**Kick-off: 3/4 inch reversible ratchet wrench with an adjustable-length handle**

Roadside tyre fitters and truck workshops need one wrench for wheel nuts and large bolts. Today they carry a short ratchet and a length of pipe. The pipe slips, and nobody knows what load it puts on the ratchet. We will make 6,000 a year. It is a middle-priced trade tool: cost matters, but a failure under load matters more.

What it must do:

- Drive standard sockets through a male square to ISO 1174-1, size 20. Sockets must stay on until the user releases them.
- Withstand the ISO 3315 proof torque for that square, 1,412 N m, in both directions and at every handle length, and still work afterwards.
- Let one person reach 650 N m with no more than 800 N at the middle of the grip.
- Stow in a 700 mm van drawer.
- Lock at five or more lengths. The handle must not twist or come apart in use.
- Click at least every 6 degrees, since wheel arches leave little room to swing.
- Fit between dual wheels: the head, with its square and controls, at most 75 mm wide and 65 mm high.
- Weigh at most 5 kg.
- Change direction, release the socket and change length in work gloves, with no more than 30 N on any control.

It lives outdoors and in open vans, with rain, road salt and grit. Users will not take it apart, so it should keep its grease between yearly services.

Processes, suppliers and the way it works inside are open. Please come back with a layout, the loads worked through to the last part, and an honest list of what still needs testing.

# The design

## What the torque and the drawer ask for

650 N m at 800 N needs 0.81 m from the drive axis to mid-grip. The drawer allows 0.70 m overall, so the handle must grow.

The proof load governs strength. At 1,412 N m, a hand 903 mm out pushes with 1,412 / 0.9025 = 1,565 N. Closed, at 528 mm, it pushes with 2,680 N. Both cases need checking, because they load different places.

## Main choices

| Question | Chosen | Alternative | Why the alternative loses |
|---|---|---|---|
| Longer handle | tube sliding on a shank | screwed-on extension | a loose part to lose, and a threaded joint in bending |
| Which half joins the head | solid shank, forged with the head | tube joined to the head | needs a joint where bending is highest |
| Length lock | ball under a sliding collar | clamped collet | holds only as well as it was tightened |
| Stopping twist | ball in a groove | hexagonal shank and bore | a long hexagonal bore is hard to finish after hardening |
| Ratchet | two sliding pawls, six teeth each | one rocking pawl, about three teeth in mesh | tooth shear doubles to about 1,050 MPa |

## A handle that still overlaps when open

The shank is 23.8 mm in diameter. Where the neck runs into it, 81 mm from the drive, the open handle gives 1,565 N × 0.822 m = 1,286 N m. Divided by a section modulus of 1,323 mm³, that is about 970 MPa. Steel at 42–48 HRC yields near 1,300 MPa. A 20 mm shank would see 1,640 MPa.

The tube is 32 mm outside with a 24 mm guide bore, so it has 0.2 mm of clearance on the diameter. Its worst case is closed, where the guide ends and the bore opens to 25 mm: 612 N m / 2,018 mm³ = about 300 MPa.

There are six lengths, 75 mm apart. Fully open, about 100 mm of full-diameter shank remains in the tube, or 4.2 diameters. One more step would leave 25 mm. Only the front 216 mm of the bore is honed; the rest is drilled clear.

A 5 mm lock ball drops into dimples on top of the shank. A 6 mm guide ball runs in a closed groove underneath, which stops both twist and separation. Both lie on the neutral axis of the working load, so they cost little bending strength. Pulling the collar back 6.5 mm brings a relief over the lock ball, while the guide ball stays covered.

## 71 kN on small teeth

A 6 degree click needs at least 60 teeth. I take 66, which gives 5.45 degrees, at module 0.6. The pitch radius is 19.8 mm, so the mesh carries 1,412 / 0.0198 = 71 kN.

Six pawl teeth give 115 mm of tooth length. The gear teeth are 1.18 mm thick where the pawl's tips reach, so shear is 71,300 / (115 × 1.18) = about 530 MPa if all six share the load. Shear yield at 50 HRC is about 840 MPa, so at least four must bear; the pitch tolerance for that is still to be set. The same force loads the gear's journals, the head's bore and the cover, which I have yet to work out.

The pawls have no pivot pins. Each slides on a round wall of 15 mm radius, set 17 mm from the drive axis. Working load drags the pawl into the narrowing gap between gear and wall. On the return stroke the shallow backs of the teeth push it out against a light spring. The head wall is only 3.9 mm thick between this pocket and each screw hole, and I treat it as critical.

## Reversing and releasing with a glove on

The lever turns a switch plate through 64 degrees. The plate's fork draws one pawl clear and frees the other. Beyond about 8 degrees from mid throw, a sprung ball on the plate's beak pushes the lever to either end, and an ear on the plate meets the head as the stop.

A central button moves a pin through the gear. At rest the pin holds a 7 mm ball about 1.2 mm out of the square. After about 3.6 mm of the 4 mm stroke, the pin's waist lets the ball sink flush. The release spring gives 2.2 N/mm × 10 mm = 22 N with the button down. The collar spring gives 0.67 N/mm × 25 mm = 17 N with the collar back.

## Materials and processes at 6,000 a year

Cutting the body from 66 mm bar would start with 16 kg of steel and turn most of it into chips. Forging pays, and leaves no joint in the neck.

| Piece | Material | Process | What it asks of the shape |
|---|---|---|---|
| Body | 42CrMo4, chromed | forge, turn, mill, harden, grind | sides falling away from a middle parting plane |
| Gear | 42CrMo4, blackened | forge, turn, mill, hob, harden, grind | journals below the tooth roots, so the hob runs out |
| Pawls | 42CrMo4, blackened | metal injection mould, drill, harden | straight sides along the pull, even walls |
| Lever | zinc, painted | die-cast, turn the stem | draft and a cored stem |
| Switch plate | sintered steel, blackened | press, sinter, harden | two levels along the pressing axis |
| Cover | 42CrMo4, blackened | blank, tap, mill, harden | one thickness |
| Release pin | C10C, chromed | head from wire, turn, case-harden | round all over, with a soft tip |
| Tube | 42CrMo4, chromed | turn drawn tube, knurl, drill, harden, hone | a short guide bore |
| Collar | C45, chromed | turn from tube, mill, harden | bores reached from either end |
| Spring seat | DC01, zinc plated | pierce and blank | a plain washer |
| End cap | 11SMnPb30, chromed | turn and drill | a press fit |
| Four springs | spring steel | coil | preload when fitted |

Balls, O-rings, lever clip, stop ring and the two M5 × 30 screws are bought in standard sizes.

## Putting it together

1. Press the cap into the tube. Thread the stop ring, collar, spring and spring seat on the shank, then the tube.
2. Draw the tube out one stop and drop in both balls. Bring the collar over them and snap the ring into its groove.
3. Put the socket ball into the gear through the square's end. Add spring and pin, hold the button down and roll the pin's tip into a rim. Fit the cover seal.
4. Put the detent spring and ball in the head, then the lever with its O-ring from above.
5. From below, fit the gear, the pawls pinched together on their spring, the switch plate, the clip and the cover. Tighten the screws from above.

## Verdict against the brief

| Target | Result |
|---|---|
| ISO 1174-1 square, socket retained | met: 19 mm across flats; the pin blocks the ball until pressed |
| 1,412 N m both ways, then still works | missed while the lever can rest near mid throw, where a pawl could slip; with the lever at either end, not shown: the square yields by calculation, and its section at the ball hole, the pocket wall, the gear's journals, the head's bore and the cover must be worked out before the proof test |
| 650 N m with 800 N | met: 720 N at 903 mm |
| Stows in 700 mm | met: 635 mm |
| Five locked lengths | met: six |
| No twisting or separation | not shown: the pull and twist that the guide ball can hold must be calculated, then tested |
| Click every 6° | met: 5.45° |
| Head 75 × 65 mm | met: 66 × 57.4 mm, over the lever's rib |
| 5 kg | about 4.4 kg estimated; to be weighed |
| Controls within 30 N | springs give 22 and 17 N, lever estimated at 12 N; friction and use in gloves to be tested, as the button goes 1.5 mm below the hub's face |
| Rain, salt, grit, yearly grease | open: gaps at hub, button, cover, collar, tube mouth and vent to be closed, then tested |
| Middle price | not costed |

Weak spots, all but the last still open:

- **The square.** Even solid, it sees 1,412,000 / (0.208 × 19³) = 990 MPa of shear at proof torque, over its yield of about 840 MPa. The bore and ball hole add to that. The standard fixes its size, so I expect a slight permanent twist. Above the ball hole it yields right through only at 840 × (19³ − 7.5³) / 3 = about 1,800 N m. Level with the hole it is weaker, but carries only what the socket takes from there down, which I must work out before release; if that is too much, the gear needs a stronger steel. The proof test must then show that it does not crack there and still takes sockets afterwards.
- **The pocket wall.** I estimate 1,080 MPa beside the screw holes at proof torque. The head may also press on the screw threads there. Both need a detailed stress calculation before release; if the wall comes out near yield, it must thicken into the 9 mm of head width still free.
- **The lever.** It can rest within about 8 degrees of mid throw, where a half-drawn pawl could slip under a hard pull and the user fall. The fork leaves both pawls fully in mesh only within about 1.5 degrees of mid throw. Widening it to free them over all 8 would draw the idle pawl back 15 degrees instead of 21, and leave under 0.1 mm between its teeth and the gear. So fork, throw and detent have to be worked out together before release: both pawls fully in mesh wherever the lever can rest short of its ends, the idle one well clear at each end, and the lever still within 30 N. The model doesn't have this yet.
- **Sealing.** O-rings close the cover's bore and the lever stem. The cover's rim and the gear's upper hub have only close fits, and the end cap has an open vent. The button, the collar and the tube's mouth are unsealed too. Seals there and at the hub, sealant under the cover's rim and a filter in the vent have to be added; the model has none of them. The blackened square needs oil against rust.
- **Tooling.** The long core pin in the lever's die will wear and need replacing.

design.py (build123d, millimetres) builds the pieces and their assembly, and ends with product, the parts list, where each made piece names the folder of its shop programs. Its other words: bodies: what moves as one, the first standing still; joins: how the copies of a body hold; joints: a tree, each at 0 in the pose drawn; after: joints that move first; holds_by: the pair that keeps a setting, or hand, or load; flexible: thin and springy; stops: copies that meet at the end of a range; followers: pushed along until they touch; springs: their two ends; order: each copy with the way it comes from, and how far; show: about six seconds of the product at work; stands: false if it is held, hung or bolted down; set: formed after fitting; yearly: how many are made in a year; spec: the ratings, loads, sizes and flows of such a product; aside: pushed off its place meanwhile.

FILE: design.py
"""Telescoping reversible ratchet handle, 3/4 inch drive."""
import math

from build123d import *


# Body: origin on the drive axis in the middle of the head, x along the handle
HEAD_R, TOP, UNDER = 33, 17, -14
SHANK_D = 23.8
SHANK_END, TAIL_ANGLE = 565, 30
CENTRE_D, CENTRE_SINK, CENTRE_DEPTH = 3, 8, 8  # centre hole in the tail
NECK = [(35, 31.5, 16), (46, 21, 25), (71, SHANK_D / 2, 55)]  # corners of the outline: x, radius, blend
HUB_D, PLAY = 36, 0.1
PIVOT_X, RECESS_Z, RECESS_R, RECESS_ANGLE = 33, 14.5, 10, 28
SCREW_X, SCREW_Y, SCREW_HEAD, SINK_D = 19, 21.5, 9.3, 10.6
SCREW_D, SCREW_L, SCREW_RIM, SCREW_HOLE = 5, 30, 0.55, 5.3
CEILING, COVER_Z, GEAR_POCKET_D = 12, -8, 41.4
PAWL_X, PAWL_R = 17, 15  # centre and radius of the pawl's wall
STEM_D, STEM_LEAD, SWITCH_Z, SLOT_W, SLOT_ANGLE = 8, 0.3, -6.2, 6, 29.5
DETENT_D, DETENT_BORE, DETENT_DEPTH = 7, 7.2, 18
DETENT_X, DETENT_Z, DETENT_SLANT = 43.3, -1.5, 15  # the ball's centre; its hole is drilled aslant through the open underside
STOPS, STOP_PITCH, OVERRUN = 6, 75, 0.5  # the groove runs past the first and last length, so that the lock ball seats there

# Cover
COVER_T, COVER_R, COVER_PLAY = COVER_Z - UNDER, 26, 0.05  # its milled rim fits the seat, and passes the gear's thrust to the head
COVER = [(0, 0, COVER_R), (SCREW_X, -20, 7), (PIVOT_X, 0, 16.5), (SCREW_X, 20, 7)]  # circles that its outline goes round
CLIP_ROOM, CLIP_DEPTH, FOOT_D, FOOT_DEPTH = 12, 1.2, 6, 4.5  # room for the lever's clip, bearing for its foot
JOURNAL_D, JOURNAL_LEAD = 28, 0.2
SEAL_CORD, SEAL_SQUEEZE, SEAL_GROOVE_R = 1, 0.12, 0.8  # the seal lies in the gear's journal, and is squeezed radially

# Gear; the square mates with sockets to ISO 1174-1 size 20
TEETH, MODULE, FLANK, UNDERCUT_R = 66, 0.6, 25, 0.6
SQUARE, SQUARE_D, SQUARE_L, SQUARE_CHAMFER, SQUARE_ROOT, SHOULDER_Z = 19, 25, 21, 2, 1, -16.5
BALL_D, BALL_Z = 7, SHOULDER_Z - 10
MOUTH_D = 6.6  # the lip that keeps the ball in is undercut before hardening, not staked after it
BUTTON_D, BUTTON_Z, BUTTON_T = 24, 19.5, 5
PIN_D, SPRING_BORE, SPRING_Z, PRESS, SHELF, RAMP = 7.5, 14, -4.5, 4, 0.6, 30
TIP_BORE, TIP_DEPTH, RIM_D, RIM_T, RIM_ROOM = 5.7, 2.5, 9, 0.8, 9.4  # the pin's hollow tip is rolled out to a rim, which keeps it in

# Pawls and switch plate
PAWL_TEETH, FIRST_GAP, BITE, BACKLASH, LAND, CLEAR = 6, 2.5, 0.85, 0.1, 0.2, 0.25  # CLEAR: between the idle pawl and the gear
LIFT, WEDGE, HEEL, HEEL_R = 21, 2, 30, 4.6  # turns along the wall: LIFT back when idle, WEDGE on under load
HORN_ANGLE, HORN_Y, HOLLOW_D, HOLLOW_R, HOLLOW_ANGLE = 72, 7.9, 4, 11.5, 56  # the horn carries the load; the core hole beside it keeps the moulded wall even
PEG_D, PEG_R, PEG_ANGLE = 3, 9.5, 40
CUP_D, CUP_R, CUP_Z, CUP_DEPTH = 3.3, 6.6, 2, 3
SWITCH_T, SWITCH_R, SWITCH_PLAY, BOSS_R, EAR_D, EAR_R = 1.5, 12.1, 0.3, 5.5, 5, 11.4
CAM_TOP, BEAK_R, BEAK_W, BEAK_X, BEAK_BLEND = 0.5, 10.2, 3.3, 6.4, 10  # the detent ball presses on one flank of the beak or the other

# Lever
THROW, PADDLE_R, TIP_R, TIP_X, PADDLE_T = 32, 8, 3.2, 21.5, 3.5
DOME_R, DOME_H, RIB_X, RIB_R = 5, 1.5, 10.5, 1.9
RING_Z, RING_D, RING_W, RING_CORD = 13.1, 6.2, 1.4, 1  # O-ring groove
CORE_D = 3
FLATS, FLATS_DRAFT, CLIP_D, CLIP_T, FOOT_Z = 6.4, 0.12, 5, 0.7, -12  # flats, and groove for DIN 6799 5

# Handle, closed
TUBE_D, TUBE_BORE, TUBE_X, TUBE_END = 32, 24, 82.5, 599
RELIEF_D, RELIEF_L = 25, 300  # the honed front of the bore guides the shank, the rear is drilled clear of it
KNURL_X, KNURL_END, KNURL_TEETH, KNURL_DEPTH = 457, 598, 44, 0.3  # diamond knurl at 45 degrees, pitch 1.6
KNURL_RELIEF = 0.08  # its points and valleys are drawn closer to the tube's face than they are rolled
NOSE_D, NOSE_END, SNAP_X, SNAP_WIRE = 30, 124, 85.5, 2  # groove for DIN 7993 A30
LOCK_X, LOCK_D, GUIDE_X, GUIDE_D = 90, 5, 100, 6
COLLAR_D, COLLAR_X, COLLAR_END, MOUTH_BORE = 41, 82.5, 125, 34.4
LINES_X, LINE_DEPTH = (87, 101), 0.2
RIBS, RIB_FIRST, RIB_PITCH, FLUTE_R, FLUTE_DEPTH = 7, 104.3, 2.9, 1, 0.6
WAIST_R, WAIST_DEPTH = 75, 0.8
ARROW, ARROW_DEPTH, ARROW_TILT = [(89, 1.5), (94, 1.5), (94, 3.5), (100, 0)], 0.5, 18
LAND_D, LAND_END, LAND_LEAD, CHAMBER_D, CHANNEL_DEPTH = 30.2, 103, 0.4, 34.4, 1
PULL, SKIRT_D = 6.5, 36  # the step to the skirt meets the spring seat, and ends the collar's pull
WASHER_D, WASHER_BORE, WASHER_T = 35.7, 30.2, 1.5
CAP_T = 3
SEAT_D, PLUG_D, PLUG_L = 25.5, 25.56, 13
VENT_D = 2.5  # lets air in and out as the handle slides

# Springs: wire, outside diameter, active coils, free length
RELEASE_SPRING = (1.1, 13, 4, 25)
PAWL_SPRING = (0.35, 3, 13, 14)
DETENT_SPRING = (0.9, 6.8, 9, 18)
COLLAR_SPRING = (1.6, 33.8, 3, 38)

PITCH_R = TEETH * MODULE / 2
TIP_CIRCLE, ROOT_CIRCLE = PITCH_R + MODULE, PITCH_R - 1.25 * MODULE
GEAR_TOP, GEAR_BOTTOM = CEILING - PLAY, COVER_Z + PLAY
HUB_R, JOURNAL_R = (HUB_D - 1.5 * PLAY) / 2, (JOURNAL_D - 1.5 * PLAY) / 2
SEAL_Z, SEAL_FLOOR = GEAR_BOTTOM - SEAL_GROOVE_R, JOURNAL_D / 2 - SEAL_CORD + SEAL_SQUEEZE
UNDERCUTS = [(SEAL_FLOOR + SEAL_GROOVE_R, SEAL_Z, SEAL_GROOVE_R), (HUB_R, GEAR_TOP + UNDERCUT_R, UNDERCUT_R)]  # radius, z, size
PAWL_TOP, PAWL_STEP = CEILING - 2 * PLAY, SWITCH_Z + PLAY
SQUARE_END = SHOULDER_Z - SQUARE_L
PIN_R, PIN_END = (PIN_D - 1.5 * PLAY) / 2, SQUARE_END + PRESS
TIP_END = PIN_END + RIM_T - RIM_T * (RIM_D**2 - TIP_BORE**2) / (4 * PIN_R**2 - TIP_BORE**2)  # before it is rolled
BALL_Y = PIN_R + BALL_D / 2
LIP_Y = BALL_Y + 2 * PLAY + math.sqrt(BALL_D**2 - MOUTH_D**2) / 2
BALL_SINK = BALL_Y + (BALL_D - SQUARE) / 2 + 2 * PLAY
BUTTON_SEAT = BUTTON_Z - BUTTON_T - PRESS
PADDLE_Z = RECESS_Z + 2 * PLAY
LOCK_Z, GUIDE_Z = (NOSE_D - LOCK_D) / 2 - PLAY, (NOSE_D - GUIDE_D) / 2 + CHANNEL_DEPTH
DIMPLE_Z = LOCK_Z - LOCK_D / math.sqrt(2)
LAND_X = SNAP_X + SNAP_WIRE / math.sqrt(2) - (LAND_D - NOSE_D) / 2
REACH = (STOPS - 1) * STOP_PITCH
SCREW_TOP = TOP - (SINK_D - SCREW_HEAD) / 2 + SCREW_RIM
SCREWS = [(SCREW_X, SCREW_Y), (SCREW_X, -SCREW_Y)]
DIMPLES = [LOCK_X + k * STOP_PITCH for k in range(STOPS)]
WAIST = (RIB_FIRST + (RIBS - 1) * RIB_PITCH / 2, COLLAR_D / 2 - WAIST_DEPTH + WAIST_R)
FLUTES = [(x, WAIST[1] - math.sqrt(WAIST_R**2 - (x - WAIST[0]) ** 2) - FLUTE_DEPTH) for x in (RIB_FIRST + k * RIB_PITCH for k in range(RIBS))]
FLUTES = [(x, COLLAR_D / 2 - LINE_DEPTH) for x in LINES_X] + FLUTES  # x and radius of each floor
RELEASE_FITTED = BUTTON_Z - BUTTON_T - SPRING_Z
SWITCH_TOP = SWITCH_Z - 2 * PLAY
SWITCH_UNDER = SWITCH_TOP - SWITCH_T
DETENT_SEAT = math.sqrt(DETENT_D**2 - (DETENT_SPRING[1] - 2 * DETENT_SPRING[0]) ** 2) / 2
DETENT_FITTED = DETENT_DEPTH - DETENT_SEAT
DETENT_AXIS = Plane((DETENT_X, 0, DETENT_Z), z_dir=Vector(1, 0, 0).rotate(Axis.Y, -DETENT_SLANT))
CAM_POCKET_R, CAM_POCKET_Z = BEAK_R + PLAY, CAM_TOP + 3 * PLAY
PAWL_FITTED = 2 * (CUP_DEPTH + CUP_R * math.sin(math.radians(HEEL - LIFT / 2)))
COLLAR_FITTED = NOSE_END - WASHER_T - LAND_END
LEVER_GROOVES = [(RING_D, RING_Z - RING_W / 2, RING_W), (CLIP_D, SWITCH_UNDER - CLIP_T - 0.05, CLIP_T + 0.05), (FOOT_D - 1.5 * PLAY, FOOT_Z, SWITCH_UNDER - FOOT_Z)]
STEP_X = NOSE_END - WASHER_T - PULL
PIN_WAIST = [(PIN_R, BALL_Z + SHELF), (PIN_R - BALL_SINK, BALL_Z + SHELF + BALL_SINK / math.tan(math.radians(RAMP))),
             (PIN_R - BALL_SINK, BALL_Z + PRESS + BALL_D / 4), (PIN_R, BALL_Z + PRESS + BALL_D / 4 + BALL_SINK)]
UP, DOWN = (Align.CENTER, Align.CENTER, Align.MIN), (Align.CENTER, Align.CENTER, Align.MAX)
POINT = 0.3  # length of a drill's point, in diameters


def polar(r, angle, x=0, y=0):
    return x + r * math.cos(math.radians(angle)), y + r * math.sin(math.radians(angle))


def rounded(corners):
    """A closed outline through (x, y) or (x, y, blend radius)."""
    with BuildSketch(mode=Mode.PRIVATE) as outline:
        with BuildLine():
            Polyline([c[:2] for c in corners], close=True)
        make_face()
        for x, y, r in (c for c in corners if len(c) == 3):
            fillet(outline.vertices().sort_by_distance((x, y, 0))[0], r)
    return outline.sketch


def rod(d, z0, z1, at=(0, 0)):
    """A cylinder along z."""
    return Solid.make_cylinder(d / 2, z1 - z0, Plane((*at, z0)))


def ball_track(d, a, b):
    """The room that a ball needs to roll from a to b."""
    way = Vector(b) - Vector(a)
    with BuildPart(mode=Mode.PRIVATE) as track:
        with BuildSketch():
            with Locations((way.length / 2, 0)):
                SlotCenterToCenter(way.length, d)
            split(bisect_by=Plane.XZ)
        revolve(axis=Axis.X)
    return Plane(a, x_dir=way, z_dir=(0, 1, 0) if way.X else (1, 0, 0)) * track.part


def tangents(circles):
    """The straight sides of the outline round circles (x, y, r), given anticlockwise."""
    sides = []
    for (x0, y0, r0), (x1, y1, r1) in zip(circles, circles[1:] + circles[:1]):
        normal = math.degrees(math.atan2(y1 - y0, x1 - x0) - math.acos((r0 - r1) / math.hypot(x1 - x0, y1 - y0)))
        sides.append((polar(r0, normal, x0, y0), polar(r1, normal, x1, y1)))
    return sides


def pear(circles, grow=0):
    sides = tangents([(x, y, r + grow) for x, y, r in circles])
    with BuildSketch(mode=Mode.PRIVATE) as outline:
        with BuildLine():
            for (a, b), (c, _) in zip(sides, sides[1:] + sides[:1]):
                TangentArc(b, c, tangent=Line(a, b) % 1)
        make_face()
    return outline.sketch


def recess_outline():
    nose = PIVOT_X - RECESS_R / math.sin(math.radians(RECESS_ANGLE))
    return rounded([(nose, 0, RECESS_R), polar(80, -RECESS_ANGLE, nose), polar(80, RECESS_ANGLE, nose)])


def body_blank(neck=NECK):
    """Head, neck and shank, round about x; the tail is a cone, for the draft of the dies."""
    lean = math.degrees(math.acos(HEAD_R / math.hypot(*neck[0][:2])) + math.atan2(neck[0][1], neck[0][0]))
    cheek = polar(HEAD_R, lean)
    with BuildPart(mode=Mode.PRIVATE) as blank:
        with BuildSketch():
            add(rounded([(0, 0), cheek, *neck, (SHANK_END - neck[-1][1] * math.tan(math.radians(TAIL_ANGLE)), neck[-1][1]), (SHANK_END, 0)]))
            with BuildLine():
                Polyline(cheek, (0, 0), (-HEAD_R, 0))
                RadiusArc((-HEAD_R, 0), cheek, HEAD_R)
            make_face()
        revolve(axis=Axis.X)
    return blank.part


def make_body():
    with BuildPart() as body:
        add(body_blank())
        with Locations(Plane.YZ.offset(SHANK_END)):
            CounterSinkHole(CENTRE_D / 2, CENTRE_SINK / 2, CENTRE_DEPTH, 90)
        split(bisect_by=Plane.XY.offset(TOP), keep=Keep.BOTTOM)
        split(bisect_by=Plane.XY.offset(UNDER), keep=Keep.TOP)
        extrude(Pos(Z=RECESS_Z) * recess_outline().face(), TOP, dir=(0, 0, 1), mode=Mode.SUBTRACT)
        # Seat of the cover, pockets of gear, pawls and switch plate, hole for the detent
        extrude(Pos(Z=COVER_Z) * pear(COVER, COVER_PLAY).face(), TOP, dir=(0, 0, -1), mode=Mode.SUBTRACT)
        add([rod(GEAR_POCKET_D, COVER_Z, CEILING), rod(2 * PAWL_R, COVER_Z, CEILING, (PAWL_X, 0))], mode=Mode.SUBTRACT)
        with BuildSketch(Plane.XY.offset(COVER_Z)):
            with Locations((PIVOT_X, 0)):
                Circle(SWITCH_R + SWITCH_PLAY)
            SlotArc(Edge.make_circle(EAR_R, Plane((PIVOT_X, 0, 0)), -SLOT_ANGLE, SLOT_ANGLE), SLOT_W)
        extrude(amount=SWITCH_Z - COVER_Z, mode=Mode.SUBTRACT)
        add(rod(2 * CAM_POCKET_R, COVER_Z, CAM_POCKET_Z, (PIVOT_X, 0)), mode=Mode.SUBTRACT)
        with Locations(DETENT_AXIS.offset(DETENT_DEPTH)):
            Cylinder(DETENT_BORE / 2, 2 * DETENT_DEPTH, align=DOWN, mode=Mode.SUBTRACT)
            Cone(DETENT_BORE / 2, 0, POINT * DETENT_BORE, align=UP, mode=Mode.SUBTRACT)
        add(rod(HUB_D, 0, TOP), mode=Mode.SUBTRACT)
        with Locations((PIVOT_X, 0, RECESS_Z)):
            CounterSinkHole(STEM_D / 2, STEM_D / 2 + STEM_LEAD, 2 * TOP, 90)
        with Locations(*[(*at, TOP) for at in SCREWS]):
            CounterSinkHole(SCREW_HOLE / 2, SINK_D / 2, 2 * TOP, 90)
        # Dimples for the lock ball and closed groove for the guide ball
        with Locations(*[(x, 0, DIMPLE_Z) for x in DIMPLES]):
            Cone(0, LOCK_D, LOCK_D, align=UP, mode=Mode.SUBTRACT)
        add(ball_track(GUIDE_D, (GUIDE_X - OVERRUN, 0, PLAY - GUIDE_Z), (GUIDE_X + REACH + OVERRUN, 0, PLAY - GUIDE_Z)), mode=Mode.SUBTRACT)
    return body.part


def tooth_half(r):
    """Half the thickness of a gear tooth at radius r."""
    return math.pi * MODULE / 4 + (PITCH_R - r) * math.tan(math.radians(FLANK))


def gear_profile():
    """The turned outside of the gear, from the square's end to the hub: radius, z."""
    hub, journal, square = HUB_R, JOURNAL_R, SQUARE_D / 2
    return [(square - 2 * SQUARE_CHAMFER, SQUARE_END), (square, SQUARE_END + SQUARE_CHAMFER), (square, SHOULDER_Z, 0.8), (journal - 0.4, SHOULDER_Z),
            (journal, SHOULDER_Z + 0.4), (journal, GEAR_BOTTOM), (TIP_CIRCLE, GEAR_BOTTOM), (TIP_CIRCLE, GEAR_TOP), (hub, GEAR_TOP), (hub, TOP - 0.4), (hub - 0.4, TOP)]


def make_gear():
    with BuildPart() as gear:
        with BuildSketch(Plane.XZ):
            add(rounded([(PIN_D / 2, PIN_END + RIM_T), (RIM_ROOM / 2, PIN_END + RIM_T), (RIM_ROOM / 2, SQUARE_END), *gear_profile(),
                         (BUTTON_D / 2, TOP), (BUTTON_D / 2, BUTTON_SEAT, 0.5), (SPRING_BORE / 2, BUTTON_SEAT), (SPRING_BORE / 2, SPRING_Z), (PIN_D / 2, SPRING_Z)]))
            # Undercuts where the journals meet the teeth; the lower one holds the seal
            for r, z, size in UNDERCUTS:
                with Locations((r, z)):
                    Circle(size, mode=Mode.SUBTRACT)
        revolve(axis=Axis.Z)
        # Teeth; their hobbed involute flanks are drawn straight
        with BuildSketch(Plane.XY.offset(GEAR_BOTTOM)):
            Circle(TIP_CIRCLE + 1)
            flank = [(r, math.degrees(tooth_half(r) / r)) for r in (ROOT_CIRCLE, TIP_CIRCLE)]
            tooth = [(r, -a) for r, a in flank] + flank[::-1]
            Polygon([polar(r, a + k * 360 / TEETH) for k in range(TEETH) for r, a in tooth], align=None, mode=Mode.SUBTRACT)
        extrude(amount=GEAR_TOP - GEAR_BOTTOM, mode=Mode.SUBTRACT)
        for side in (Plane.XZ, Plane.YZ):
            with BuildSketch(side):
                add(rounded([(SQUARE / 2, SQUARE_END), (SQUARE_D, SQUARE_END), (SQUARE_D, SHOULDER_Z), (SQUARE / 2, SHOULDER_Z, SQUARE_ROOT)]))
                mirror(about=Plane.YZ)
            extrude(amount=SQUARE_D, both=True, mode=Mode.SUBTRACT)
        # Ball hole, wider behind its mouth
        with Locations(Plane.XZ.shift_origin((0, 0, BALL_Z))):
            add([rod(MOUTH_D, 0, SQUARE), rod(BALL_D + 2 * PLAY, 0, LIP_Y)], mode=Mode.SUBTRACT)
    return gear.part


def pin_profile(end):
    button, under = BUTTON_D / 2 - 2 * PLAY, BUTTON_Z - BUTTON_T
    return [(0, end), (PIN_R, end, 0.3), (PIN_R, under, 0.5), (button, under, 0.5), (button, BUTTON_Z, 1.5), (0, BUTTON_Z)]


def make_release_pin(rolled=True):
    with BuildPart() as pin:
        with BuildSketch(Plane.XZ):
            add(rounded(pin_profile(PIN_END if rolled else TIP_END)))
            # The stem holds the socket ball out, and its waist lets it sink; hollow tip with its rim
            add(rounded(PIN_WAIST), mode=Mode.SUBTRACT)
            if rolled:
                with Locations((0, PIN_END)):
                    Rectangle(RIM_D / 2, RIM_T, align=Align.MIN)
            with Locations((0, TIP_END)):
                Rectangle(TIP_BORE / 2, PIN_END + TIP_DEPTH - TIP_END, align=Align.MIN, mode=Mode.SUBTRACT)
        revolve(axis=Axis.Z)
    return pin.part


def pawl_plans():
    """Outline of the left pawl in mesh, about the centre of its wall, and the horn and peg that reach down past the switch plate."""
    step, inner, outer = 360 / TEETH, TIP_CIRCLE - BITE, TIP_CIRCLE + PLAY
    root, tip = (step / 2 - math.degrees((tooth_half(r) + BACKLASH / 2) / r) for r in (outer, inner))
    tooth = [(outer, -root), (inner, -tip), (inner, math.degrees(LAND / inner) - tip), (outer, root)]  # steep where it drives, shallow where it clicks
    teeth = [polar(r, a + (FIRST_GAP + k) * step, -PAWL_X) for k in range(PAWL_TEETH) for r, a in tooth]
    horn = polar(30, (FIRST_GAP + PAWL_TEETH + 1.5) * step, -PAWL_X)
    gear, pivot = polar(-PAWL_X, LIFT), polar(PIVOT_X - PAWL_X, LIFT)  # as they lie when the pawl is idle
    with BuildSketch(mode=Mode.PRIVATE) as plan:
        Polygon(polar(30, HEEL), polar(30, 60), horn, *teeth[::-1], polar(HEEL_R, HEEL), align=None)
        fillet(plan.vertices().filter_by(lambda v: abs(math.hypot(v.X + PAWL_X, v.Y) - outer) < 0.01), 0.18)
        Circle(PAWL_R - PLAY / 2, mode=Mode.INTERSECT)
        for at, r in ((gear, TIP_CIRCLE + CLEAR), (pivot, BOSS_R + SWITCH_PLAY), (polar(HOLLOW_R, HOLLOW_ANGLE), HOLLOW_D / 2)):
            with Locations(at):
                Circle(r, mode=Mode.SUBTRACT)
    with BuildSketch(mode=Mode.PRIVATE) as foot:
        add(plan.sketch)
        split(bisect_by=Plane.XZ.rotated((0, 0, HORN_ANGLE)), keep=Keep.BOTTOM)
        split(bisect_by=Plane.XZ.offset(-HORN_Y), keep=Keep.BOTTOM)
        with Locations(polar(PEG_R, PEG_ANGLE)):
            Circle(PEG_D / 2)
    return plan.sketch, foot.sketch


def make_left_pawl(drilled=True):
    with BuildPart() as pawl:
        for plan, bottom in zip(pawl_plans(), (PAWL_STEP, GEAR_BOTTOM)):
            with BuildSketch(Plane.XY.offset(bottom)):
                add(plan)
            extrude(amount=PAWL_TOP - bottom)
        if drilled:
            with Locations(Plane((*polar(CUP_R, HEEL), CUP_Z), z_dir=polar(1, 90 + LIFT / 2)).offset(CUP_DEPTH)):
                Cylinder(CUP_D / 2, 2 * CUP_DEPTH, align=DOWN, mode=Mode.SUBTRACT)
                Cone(CUP_D / 2, 0, POINT * CUP_D, align=UP, mode=Mode.SUBTRACT)
    return pawl.part


def make_right_pawl():
    return make_left_pawl().mirror(Plane.XZ)

def switch_plans():
    """The plate, whose fork draws one pawl back by its peg and whose ear ends the throw; the boss with its beak; the hole for the stem."""
    peg = Vector(polar(PEG_R, PEG_ANGLE - LIFT, PAWL_X - PIVOT_X)).rotate(Axis.Z, -THROW)
    with BuildSketch(mode=Mode.PRIVATE) as plate:
        Circle(SWITCH_R)
        with Locations((peg.X + PEG_D * 0.8, 0)):
            Rectangle(SWITCH_R, 2 * peg.Y + PEG_D, align=(Align.MAX, Align.CENTER), mode=Mode.SUBTRACT)
        Circle(BOSS_R)
        fillet(plate.vertices().filter_by_position(Axis.X, -SWITCH_R, 0), 0.5)
        with Locations((EAR_R, 0)):
            Circle(EAR_D / 2)
    with BuildSketch(mode=Mode.PRIVATE) as cam:
        add(rounded([(0, -BEAK_W), (BEAK_X, -BEAK_W, BEAK_BLEND), (BEAK_R, 0, 0.5), (BEAK_X, BEAK_W, BEAK_BLEND), (0, BEAK_W)]))
        Circle(BOSS_R)
    with BuildSketch(mode=Mode.PRIVATE) as hole:
        Circle(STEM_D / 2)
        Rectangle(2 * STEM_D, FLATS + 1.5 * PLAY, mode=Mode.INTERSECT)
    return plate.sketch, cam.sketch, hole.sketch


def make_switch_plate():
    plate, cam, hole = switch_plans()
    with BuildPart() as switch:
        for plan, top in ((plate, SWITCH_TOP), (cam, CAM_TOP)):
            with BuildSketch(Plane.XY.offset(SWITCH_UNDER)):
                add(plan)
                add(hole, mode=Mode.SUBTRACT)
            extrude(amount=top - SWITCH_UNDER)
    return switch.part


def make_paddle():
    top = PADDLE_Z + PADDLE_T
    with BuildPart(mode=Mode.PRIVATE) as paddle:
        with BuildSketch(Plane.XY.offset(PADDLE_Z)):
            add(pear([(0, 0, PADDLE_R), (TIP_X, 0, TIP_R)]))
        extrude(amount=PADDLE_T, taper=3)
        fillet(paddle.faces().sort_by(Axis.Z)[-1].edges(), 0.8)
        with BuildSketch(Plane.XZ):
            with BuildLine():
                TangentArc((0, top + DOME_H), (DOME_R, top), tangent=(1, 0))
                Polyline((DOME_R, top), (0, top), (0, top + DOME_H))
            make_face()
        revolve(axis=Axis.Z)
        add(ball_track(2 * RIB_R, (RIB_X, 0, top - 0.2), (TIP_X, 0, top - 0.2)))
    return paddle.part


def make_lever(stock=0):
    """With stock: as cast, before the stem is turned."""
    stem = (STEM_D - 1.5 * PLAY) / 2
    with BuildPart() as lever:
        add(make_paddle())
        # Cored stem with flats, grooves and foot
        with Locations((0, 0, FOOT_Z)):
            if stock:
                Cone(stem + stock, stem + 2 * stock, PADDLE_Z - FOOT_Z, align=UP)
            else:
                Cylinder(stem, PADDLE_Z - FOOT_Z, align=UP)
            Cone(CORE_D / 2, CORE_D / 2 - 0.35, PADDLE_Z - FOOT_Z, align=UP, mode=Mode.SUBTRACT)
        with BuildSketch(Plane.YZ):
            add(rounded([(FLATS / 2 - FLATS_DRAFT, FOOT_Z), (STEM_D, FOOT_Z), (STEM_D, CAM_POCKET_Z), (FLATS / 2, CAM_POCKET_Z)]))
            mirror(about=Plane.YZ)
        extrude(amount=STEM_D, both=True, mode=Mode.SUBTRACT)
        if not stock:
            with BuildSketch(Plane.XZ):
                for d, z, width in LEVER_GROOVES:
                    with Locations((d / 2, z)):
                        Rectangle(STEM_D, width, align=Align.MIN)
            revolve(axis=Axis.Z, mode=Mode.SUBTRACT)
    return lever.part


def make_cover():  # z = 0 is its inner face
    with BuildPart() as cover:
        with BuildSketch():
            add(pear(COVER))
            Circle(JOURNAL_D / 2, mode=Mode.SUBTRACT)
            with Locations(SCREWS):
                Circle(SCREW_D / 2, mode=Mode.SUBTRACT)
        extrude(amount=-COVER_T)
        chamfer(cover.edges().filter_by(GeomType.CIRCLE).group_by(Axis.Z)[-1].filter_by(lambda edge: math.isclose(edge.radius, JOURNAL_D / 2)), JOURNAL_LEAD)
        with Locations((PIVOT_X, 0)):
            CounterBoreHole(FOOT_D / 2, CLIP_ROOM / 2, CLIP_DEPTH, FOOT_DEPTH)
    return cover.part


def make_knurl():
    """Rows of diamonds, each half a pitch round from the one before."""
    rows = round(2 * KNURL_TEETH * (KNURL_END - KNURL_X) / (math.pi * TUBE_D))
    with BuildPart(mode=Mode.PRIVATE) as knurl:
        for row in range(rows + 1):
            reliefs = [(-1) ** (k + row) if 0 < row < rows else -1 for k in range(2 * KNURL_TEETH)]
            with BuildSketch(Plane.YZ.offset(KNURL_X + (KNURL_END - KNURL_X) * row / rows)):
                Polygon([polar(TUBE_D / 2 + KNURL_RELIEF * relief, 180 * k / KNURL_TEETH) for k, relief in enumerate(reliefs)], align=None)
        loft(ruled=True, clean=False)
    return knurl.part


def make_tube():
    r, nose, bore, seat, relief = TUBE_D / 2, NOSE_D / 2, TUBE_BORE / 2, TUBE_END - PLUG_L - 1, TUBE_END - RELIEF_L
    with BuildPart(mode=Mode.PRIVATE) as inside:
        with BuildSketch():
            add(rounded([(TUBE_X, 0), (TUBE_END, 0), (TUBE_END, SEAT_D / 2 + 0.5), (TUBE_END - 0.5, SEAT_D / 2), (seat, SEAT_D / 2), (seat, RELIEF_D / 2),
                         (relief, RELIEF_D / 2), (relief - POINT * (RELIEF_D - TUBE_BORE), bore), (TUBE_X + 0.5, bore), (TUBE_X, bore + 0.5)]))
        revolve(axis=Axis.X)
        # Ball holes
        add([rod(LOCK_D + PLAY, 0, TUBE_D, (LOCK_X, 0)), rod(GUIDE_D + PLAY, -TUBE_D, 0, (GUIDE_X, 0))])
    with BuildPart() as tube:
        with BuildSketch():
            add(rounded([(TUBE_X, 0), (TUBE_X, nose - 0.5), (TUBE_X + 0.5, nose), (NOSE_END, nose), (NOSE_END, r), (KNURL_X, r), (KNURL_X, 0)]))
            add(rounded([(KNURL_END, 0), (KNURL_END, r), (TUBE_END - 0.3, r), (TUBE_END, r - 0.3), (TUBE_END, 0)]))
            with Locations((SNAP_X, NOSE_D / 2)):
                Circle(SNAP_WIRE / 2, mode=Mode.SUBTRACT)
        revolve(axis=Axis.X)
        add(make_knurl(), clean=False)
        add(inside.part, clean=False, mode=Mode.SUBTRACT)
    return tube.part


def make_collar():
    r, mouth, land, chamber = COLLAR_D / 2, MOUTH_BORE / 2, LAND_D / 2, CHAMBER_D / 2
    with BuildPart() as collar:
        with BuildSketch():
            add(rounded([(COLLAR_X, mouth), (COLLAR_X, r, 1.5), (COLLAR_END, r, 1), (COLLAR_END, SKIRT_D / 2), (STEP_X, SKIRT_D / 2), (STEP_X, chamber), (LAND_END, chamber),
                         (LAND_END, land + LAND_LEAD), (LAND_END - LAND_LEAD, land), (LAND_X, land), (LAND_X - mouth + land, mouth)]))
            with Locations(WAIST):
                Circle(WAIST_R, mode=Mode.SUBTRACT)
            with Locations(*[(x, floor + FLUTE_R) for x, floor in FLUTES]):
                Circle(FLUTE_R, mode=Mode.SUBTRACT)
        revolve(axis=Axis.X)
        with BuildSketch(Plane.XZ.rotated((-ARROW_TILT, 0, 0)).offset(r)):
            add(rounded(ARROW + [(x, -z) for x, z in ARROW[-2::-1]]))
        extrude(amount=-ARROW_DEPTH, mode=Mode.SUBTRACT)
        # Channel for the guide ball, right through the land; it keys the collar
        add(ball_track(GUIDE_D, (COLLAR_X, 0, -GUIDE_Z - PLAY), (LAND_END + 1, 0, -GUIDE_Z - PLAY)), mode=Mode.SUBTRACT)
    return collar.part


def cap_profile():
    r, plug = TUBE_D / 2, PLUG_D / 2
    return [(0, -PLUG_L), (plug - 0.5, -PLUG_L), (plug, 1.5 - PLUG_L), (plug, 0), (r - 0.3, 0), (r, 0.3), (r, CAP_T - 1.8), (r - 1.8, CAP_T), (0, CAP_T)]


def make_end_cap():  # z = 0 bears on the tube
    with BuildPart() as cap:
        with BuildSketch(Plane.XZ):
            add(rounded(cap_profile()))
        revolve(axis=Axis.Z)
        Hole(VENT_D / 2)
    return cap.part


def make_spring_seat():  # widens the tube's shoulder for the collar spring and the collar's stop
    with BuildPart() as washer:
        Cylinder(WASHER_D / 2, WASHER_T, align=UP)
        Hole(WASHER_BORE / 2)
    return washer.part


def coil(spring, fitted):
    with BuildPart() as tube:
        Cylinder(spring[1] / 2, fitted, align=UP)
        Hole(spring[1] / 2 - spring[0])
    return tube.part


def make_release_spring():
    return coil(RELEASE_SPRING, RELEASE_FITTED)


def make_pawl_spring():
    return coil(PAWL_SPRING, PAWL_FITTED)


def make_detent_spring():
    return coil(DETENT_SPRING, DETENT_FITTED)


def make_collar_spring():
    return coil(COLLAR_SPRING, COLLAR_FITTED)


def make_screw():  # ISO 14581 with a T25 recess
    with BuildPart() as screw:
        with BuildSketch(Plane.XZ):
            add(rounded([(0, 0), (SCREW_HEAD / 2, 0), (SCREW_HEAD / 2, -SCREW_RIM), (SCREW_D / 2, (SCREW_D - SCREW_HEAD) / 2 - SCREW_RIM),
                         (SCREW_D / 2, 0.5 - SCREW_L), (2, -SCREW_L), (0, -SCREW_L)]))
        revolve(axis=Axis.Z)
        with BuildSketch():
            Circle(2.25)
            with PolarLocations(2.5, 6):
                Circle(0.9, mode=Mode.SUBTRACT)
        extrude(amount=-1.8, mode=Mode.SUBTRACT)
    return screw.part


def make_clip():  # DIN 6799 5, open toward +x
    with BuildPart() as clip:
        with BuildSketch():
            Circle(CLIP_D / 2 + 3)
            Circle(CLIP_D / 2, mode=Mode.SUBTRACT)
            Rectangle(2 * CLIP_D, CLIP_D - 0.8, align=(Align.MIN, Align.CENTER), mode=Mode.SUBTRACT)
        extrude(amount=CLIP_T)
    return clip.part


def make_stop_ring():  # DIN 7993 A30
    with BuildPart() as ring:
        with BuildSketch(Plane.XZ):
            with Locations((NOSE_D / 2, 0)):
                Circle(SNAP_WIRE / 2)
        revolve(axis=Axis.Z, revolution_arc=345)
    return ring.part


H = -SQUARE_END  # height of the handle's axis
ACROSS = [*polar(1, 90 + LIFT / 2), 0]  # the line of the pawl spring
LEFT_SEAT = Vector(*polar(CUP_R, HEEL, PAWL_X), H + CUP_Z) + Vector(ACROSS) * CUP_DEPTH
RIGHT_SEAT = LEFT_SEAT - Vector(ACROSS) * PAWL_FITTED
DETENT = Pos(Z=H) * DETENT_AXIS.location
DETENT_WAY = list(DETENT_AXIS.z_dir)
DETENT_ENDS = [list((DETENT * Pos(Z=z)).position) for z in (DETENT_SEAT, DETENT_DEPTH)]

if __name__ == "__main__":
    screw = make_screw()
    assembly = Compound(children=[
        Location((0, 0, H)) * make_body(),  # Body-1
        Location((0, 0, H)) * make_gear(),  # Gear-1
        Location((0, 0, H)) * make_release_pin(),  # Release pin-1
        Location((0, 0, H + SPRING_Z)) * make_release_spring(),  # Release spring-1
        Location((0, -BALL_Y, H + BALL_Z)) * Sphere(BALL_D / 2),  # Socket ball-1
        Location((PAWL_X, 0, H)) * make_left_pawl(),  # Left pawl-1
        Location((PAWL_X, 0, H), (0, 0, LIFT)) * make_right_pawl(),  # Right pawl-1
        Location(Plane(RIGHT_SEAT, z_dir=ACROSS)) * make_pawl_spring(),  # Pawl spring-1
        Location((PIVOT_X, 0, H), (0, 0, -THROW)) * make_lever(),  # Lever-1
        Location((PIVOT_X, 0, H + RING_Z)) * Torus((RING_D + STEM_D) / 4, RING_CORD / 2),  # Lever seal-1
        Location((PIVOT_X, 0, H), (0, 0, -THROW)) * make_switch_plate(),  # Switch plate-1
        Location((PIVOT_X, 0, H + SWITCH_UNDER - CLIP_T)) * make_clip(),  # Lever clip-1
        DETENT * Sphere(DETENT_D / 2),  # Detent ball-1
        DETENT * Location((0, 0, DETENT_SEAT)) * make_detent_spring(),  # Detent spring-1
        Location((0, 0, H + COVER_Z)) * make_cover(),  # Cover-1
        Location((0, 0, H + SEAL_Z)) * Torus(SEAL_FLOOR + (SEAL_CORD - SEAL_SQUEEZE) / 2, SEAL_CORD / 2),  # Cover seal-1
        *[Location((*at, H + SCREW_TOP)) * screw for at in SCREWS],  # Screw
        Location((0, 0, H)) * make_tube(),  # Tube-1
        Location((0, 0, H)) * make_collar(),  # Collar-1
        Location((LAND_END, 0, H), (0, 90, 0)) * make_collar_spring(),  # Collar spring-1
        Location((NOSE_END - WASHER_T, 0, H), (0, 90, 0)) * make_spring_seat(),  # Spring seat-1
        Location((SNAP_X, 0, H), (0, 90, 0)) * make_stop_ring(),  # Stop ring-1
        Location((LOCK_X, 0, H + LOCK_Z)) * Sphere(LOCK_D / 2),  # Lock ball-1
        Location((GUIDE_X, 0, H - GUIDE_Z)) * Sphere(GUIDE_D / 2),  # Guide ball-1
        Location((TUBE_END, 0, H), (0, 90, 0)) * make_end_cap(),  # End cap-1
    ])

STEEL = "alloy steel 42CrMo4"
UNCOVERED = {"Body-1": [-STOP_PITCH, 0, 0], "Stop ring-1": [-45, 0, 0], "Collar-1": [-45, 0, 0]}  # tube out one stop, collar off its nose; the spring is held back meanwhile
product = {
    "name": "Telescoping ratchet handle, 3/4 inch drive",
    "yearly": 6000,
    "pieces": {
        "Body": {"folder": "body", "material": STEEL, "finish": "chrome"},
        "Gear": {"folder": "gear", "material": STEEL, "finish": "blackened steel"},
        "Release pin": {"folder": "release_pin", "material": "cold-heading steel C10C", "finish": "chrome", "set": True},
        "Release spring": {"folder": "release_spring", "material": "spring steel", "finish": "steel"},
        "Left pawl": {"folder": "left_pawl", "material": STEEL, "finish": "blackened steel"},
        "Right pawl": {"folder": "right_pawl", "material": STEEL, "finish": "blackened steel"},
        "Pawl spring": {"folder": "pawl_spring", "material": "spring steel", "finish": "steel"},
        "Lever": {"folder": "lever", "material": "zinc", "finish": "black paint"},
        "Switch plate": {"folder": "switch_plate", "material": "sintered steel", "finish": "blackened steel"},
        "Detent spring": {"folder": "detent_spring", "material": "spring steel", "finish": "steel"},
        "Cover": {"folder": "cover", "material": STEEL, "finish": "blackened steel",
                  "threads": [{"male": False, "d": SCREW_D, "pitch": 0.8, "from": [*at, 0], "to": [*at, -COVER_T]} for at in SCREWS]},
        "Tube": {"folder": "tube", "material": STEEL, "finish": "chrome"},
        "Collar": {"folder": "collar", "material": "steel C45", "finish": "chrome"},
        "Collar spring": {"folder": "collar_spring", "material": "spring steel", "finish": "steel"},
        "Spring seat": {"folder": "spring_seat", "material": "steel DC01", "finish": "zinc steel"},
        "End cap": {"folder": "end_cap", "material": "free-cutting steel 11SMnPb30", "finish": "chrome"},
        "Socket ball": {"bought": "BALL 7"},
        "Detent ball": {"bought": "BALL 7"},
        "Lock ball": {"bought": "BALL 5"},
        "Guide ball": {"bought": "BALL 6"},
        "Lever seal": {"bought": "ORING 6x1", "material": "rubber NBR"},
        "Cover seal": {"bought": "ORING 26x1", "material": "rubber NBR"},
        "Lever clip": {"bought": "DIN6799 5"},
        "Stop ring": {"bought": "round wire snap ring DIN 7993 A30, on a shaft 30, wire 2", "material": "spring steel", "finish": "bright zinc steel", "grams": 2.2, "flexible": True},
        "Screw": {"bought": "six-lobe countersunk screw M5x30, class 10.9, with locking patch", "material": "steel", "finish": "blackened steel", "grams": 5,
                  "threads": [{"male": True, "d": SCREW_D, "pitch": 0.8, "from": [0, 0, -3], "to": [0, 0, -SCREW_L]}]},
    },
    "bodies": {
        "head": ["Body-1", "Cover-1", "Screw-1", "Screw-2", "Detent spring-1"],
        "gear": ["Gear-1", "Release spring-1", "Cover seal-1"],
        "pin": ["Release pin-1"],
        "socket ball": ["Socket ball-1"],
        "left pawl": ["Left pawl-1", "Pawl spring-1"],
        "right pawl": ["Right pawl-1"],
        "lever": ["Lever-1", "Lever seal-1", "Switch plate-1", "Lever clip-1"],
        "detent ball": ["Detent ball-1"],
        "handle": ["Tube-1", "End cap-1", "Stop ring-1", "Spring seat-1", "Guide ball-1"],
        "collar": ["Collar-1", "Collar spring-1"],
        "lock ball": ["Lock ball-1"],
    },
    "joins": [["End cap-1", "Tube-1", "press"], ["Lever clip-1", "Lever-1", "snap"]],
    "joints": [
        # The gear runs free one way only, and the pawl in mesh locks the other
        {"name": "drive", "type": "hinge", "on": "head", "moves": "gear", "at": [0, 0, H], "axis": [0, 0, -1]},
        # The pawls have no pin: they slide on the round wall about this axis
        {"name": "left click", "type": "hinge", "on": "head", "moves": "left pawl", "at": [PAWL_X, 0, H], "axis": [0, 0, 1], "range": [-LIFT - 1, WEDGE]},
        {"name": "right click", "type": "hinge", "on": "head", "moves": "right pawl", "at": [PAWL_X, 0, H], "axis": [0, 0, -1], "range": [-1, LIFT + WEDGE]},
        {"name": "reverse", "type": "hinge", "on": "head", "moves": "lever", "at": [PIVOT_X, 0, H], "axis": [0, 0, 1], "range": [0, 2 * THROW],
         "holds_by": ["Detent ball-1", "Switch plate-1"]},
        {"name": "detent", "type": "slide", "on": "head", "moves": "detent ball", "at": [DETENT_X, 0, H + DETENT_Z], "axis": DETENT_WAY, "range": [0, 3.6]},
        {"name": "release", "type": "slide", "on": "gear", "moves": "pin", "at": [0, 0, H], "axis": [0, 0, -1], "range": [0, PRESS]},
        {"name": "catch", "type": "slide", "on": "gear", "moves": "socket ball", "at": [0, -BALL_Y, H + BALL_Z], "axis": [0, 1, 0], "range": [-2 * PLAY, BALL_SINK]},
        {"name": "extend", "type": "slide", "on": "head", "moves": "handle", "at": [TUBE_X, 0, H], "axis": [1, 0, 0], "range": [-OVERRUN, REACH + OVERRUN], "after": {"unlock": PULL},
         "holds_by": ["Lock ball-1", "Body-1"]},
        {"name": "unlock", "type": "slide", "on": "handle", "moves": "collar", "at": [COLLAR_X, 0, H], "axis": [1, 0, 0], "range": [0, PULL]},
        {"name": "lock", "type": "slide", "on": "handle", "moves": "lock ball", "at": [LOCK_X, 0, H + LOCK_Z], "axis": [0, 0, 1], "range": [0, 2.1]},
    ],
    "followers": [
        {"joint": "left click", "between": ["Left pawl-1", "Gear-1", "Switch plate-1"], "toward": 1},
        {"joint": "right click", "between": ["Right pawl-1", "Gear-1", "Switch plate-1"], "toward": 1},
        {"joint": "detent", "between": ["Detent ball-1", "Switch plate-1"], "toward": -1},
        {"joint": "catch", "between": ["Socket ball-1", "Release pin-1"], "toward": 1},
        {"joint": "lock", "between": ["Lock ball-1", "Body-1"], "toward": -1},
    ],
    "stops": [
        {"joint": "reverse", "at": 0, "between": ["Switch plate-1", "Body-1"]},
        {"joint": "reverse", "at": 2 * THROW, "between": ["Switch plate-1", "Body-1"]},
        {"joint": "release", "at": 0, "between": ["Release pin-1", "Gear-1"]},
        {"joint": "release", "at": PRESS, "between": ["Release pin-1", "Gear-1"]},
        {"joint": "extend", "at": -OVERRUN, "between": ["Guide ball-1", "Body-1"]},
        {"joint": "extend", "at": REACH + OVERRUN, "between": ["Guide ball-1", "Body-1"]},
        {"joint": "unlock", "at": 0, "between": ["Collar-1", "Stop ring-1"]},
        {"joint": "unlock", "at": PULL, "between": ["Collar-1", "Spring seat-1"]},
    ],
    "springs": [
        {"copy": "Release spring-1", "from": ["gear", [0, 0, H + SPRING_Z]], "to": ["pin", [0, 0, H + SPRING_Z + RELEASE_FITTED]]},
        {"copy": "Pawl spring-1", "from": ["right pawl", list(RIGHT_SEAT)], "to": ["left pawl", list(LEFT_SEAT)]},
        {"copy": "Detent spring-1", "from": ["detent ball", DETENT_ENDS[0]], "to": ["head", DETENT_ENDS[1]]},
        {"copy": "Collar spring-1", "from": ["collar", [LAND_END, 0, H]], "to": ["handle", [LAND_END + COLLAR_FITTED, 0, H]]},
    ],

    "order": [
        {"put": ["Body-1"]},
        {"put": ["Stop ring-1"], "from": [1, 0, 0], "travel": 520},  # waits on the shank, and is sprung into its groove after the balls are in
        {"put": ["Collar-1"], "from": [1, 0, 0], "travel": 520},
        {"put": ["Collar spring-1"], "from": [1, 0, 0], "travel": 520},
        {"put": ["Spring seat-1"], "from": [1, 0, 0], "travel": 520},
        {"group": "grip", "steps": [{"put": ["Tube-1"]}, {"put": ["End cap-1"], "from": [1, 0, 0], "travel": 20}]},
        {"put": ["@grip"], "from": [1, 0, 0], "travel": 520},
        {"put": ["Guide ball-1"], "from": [0, 0, -1], "travel": 20, "aside": UNCOVERED},
        {"put": ["Lock ball-1"], "from": [0, 0, 1], "travel": 20, "aside": UNCOVERED},
        {"put": ["Detent spring-1"], "from": [-v for v in DETENT_WAY], "travel": 100},
        {"put": ["Detent ball-1"], "from": [-v for v in DETENT_WAY], "travel": 85},
        {"group": "switch", "steps": [{"put": ["Lever-1"]}, {"put": ["Lever seal-1"], "from": [0, 0, -1], "travel": 30}]},
        {"put": ["@switch"], "from": [0, 0, 1], "travel": 40},
        {"group": "drive", "steps": [
            {"put": ["Gear-1"]},
            {"put": ["Socket ball-1"], "path": [[0, BALL_Y, 0], [0, 0, -20]]},  # in by the square's end, with the ball hole facing down
            {"put": ["Release spring-1"], "from": [0, 0, 1], "travel": 30},
            {"put": ["Release pin-1"], "from": [0, 0, 1], "travel": 60},  # its tip is then rolled, with the button pressed
            {"put": ["Cover seal-1"], "from": [0, 0, -1], "travel": 35}]},
        {"put": ["@drive"], "from": [0, 0, -1], "travel": 45},
        {"group": "pawls", "steps": [
            {"put": ["Right pawl-1"]},
            {"put": ["Pawl spring-1"], "from": ACROSS, "travel": 15},
            {"put": ["Left pawl-1"], "from": ACROSS, "travel": 15}]},
        {"put": ["@pawls"], "from": [0, 0, -1], "travel": 55},  # pinched together; gear and wall then hold them
        {"put": ["Switch plate-1"], "from": [0, 0, -1], "travel": 35},  # a blade holds the detent ball back meanwhile
        {"put": ["Lever clip-1"], "path": [[-12, 0, 0], [0, 0, -35]]},
        {"put": ["Cover-1"], "from": [0, 0, -1], "travel": 35},
        {"put": ["Screw-1", "Screw-2"], "from": [0, 0, 1], "travel": 40},
    ],
    "show": [
        {"move": {"release": PRESS}, "seconds": 0.4},
        {"move": {"release": 0}, "seconds": 0.4},
        {"move": {"drive": 92}, "seconds": 1.1, "steady": True},
        {"move": {"reverse": 2 * THROW}, "seconds": 0.5},
        {"move": {"drive": 0}, "seconds": 1.1, "steady": True},
        {"move": {"unlock": PULL}, "seconds": 0.4},
        {"move": {"extend": REACH}, "seconds": 1.7},
        {"move": {"unlock": 0}, "seconds": 0.4},
    ],
    "stands": False,
    "spec": {
        "size": [TUBE_END + CAP_T + HEAD_R, 2 * HEAD_R, BUTTON_Z - SQUARE_END],
        "loads": [{"joint": "drive", "newton_metres": 1412}],  # the proof torque of ISO 3315; a pull of 780 N on the open handle gives half of it
    },
}
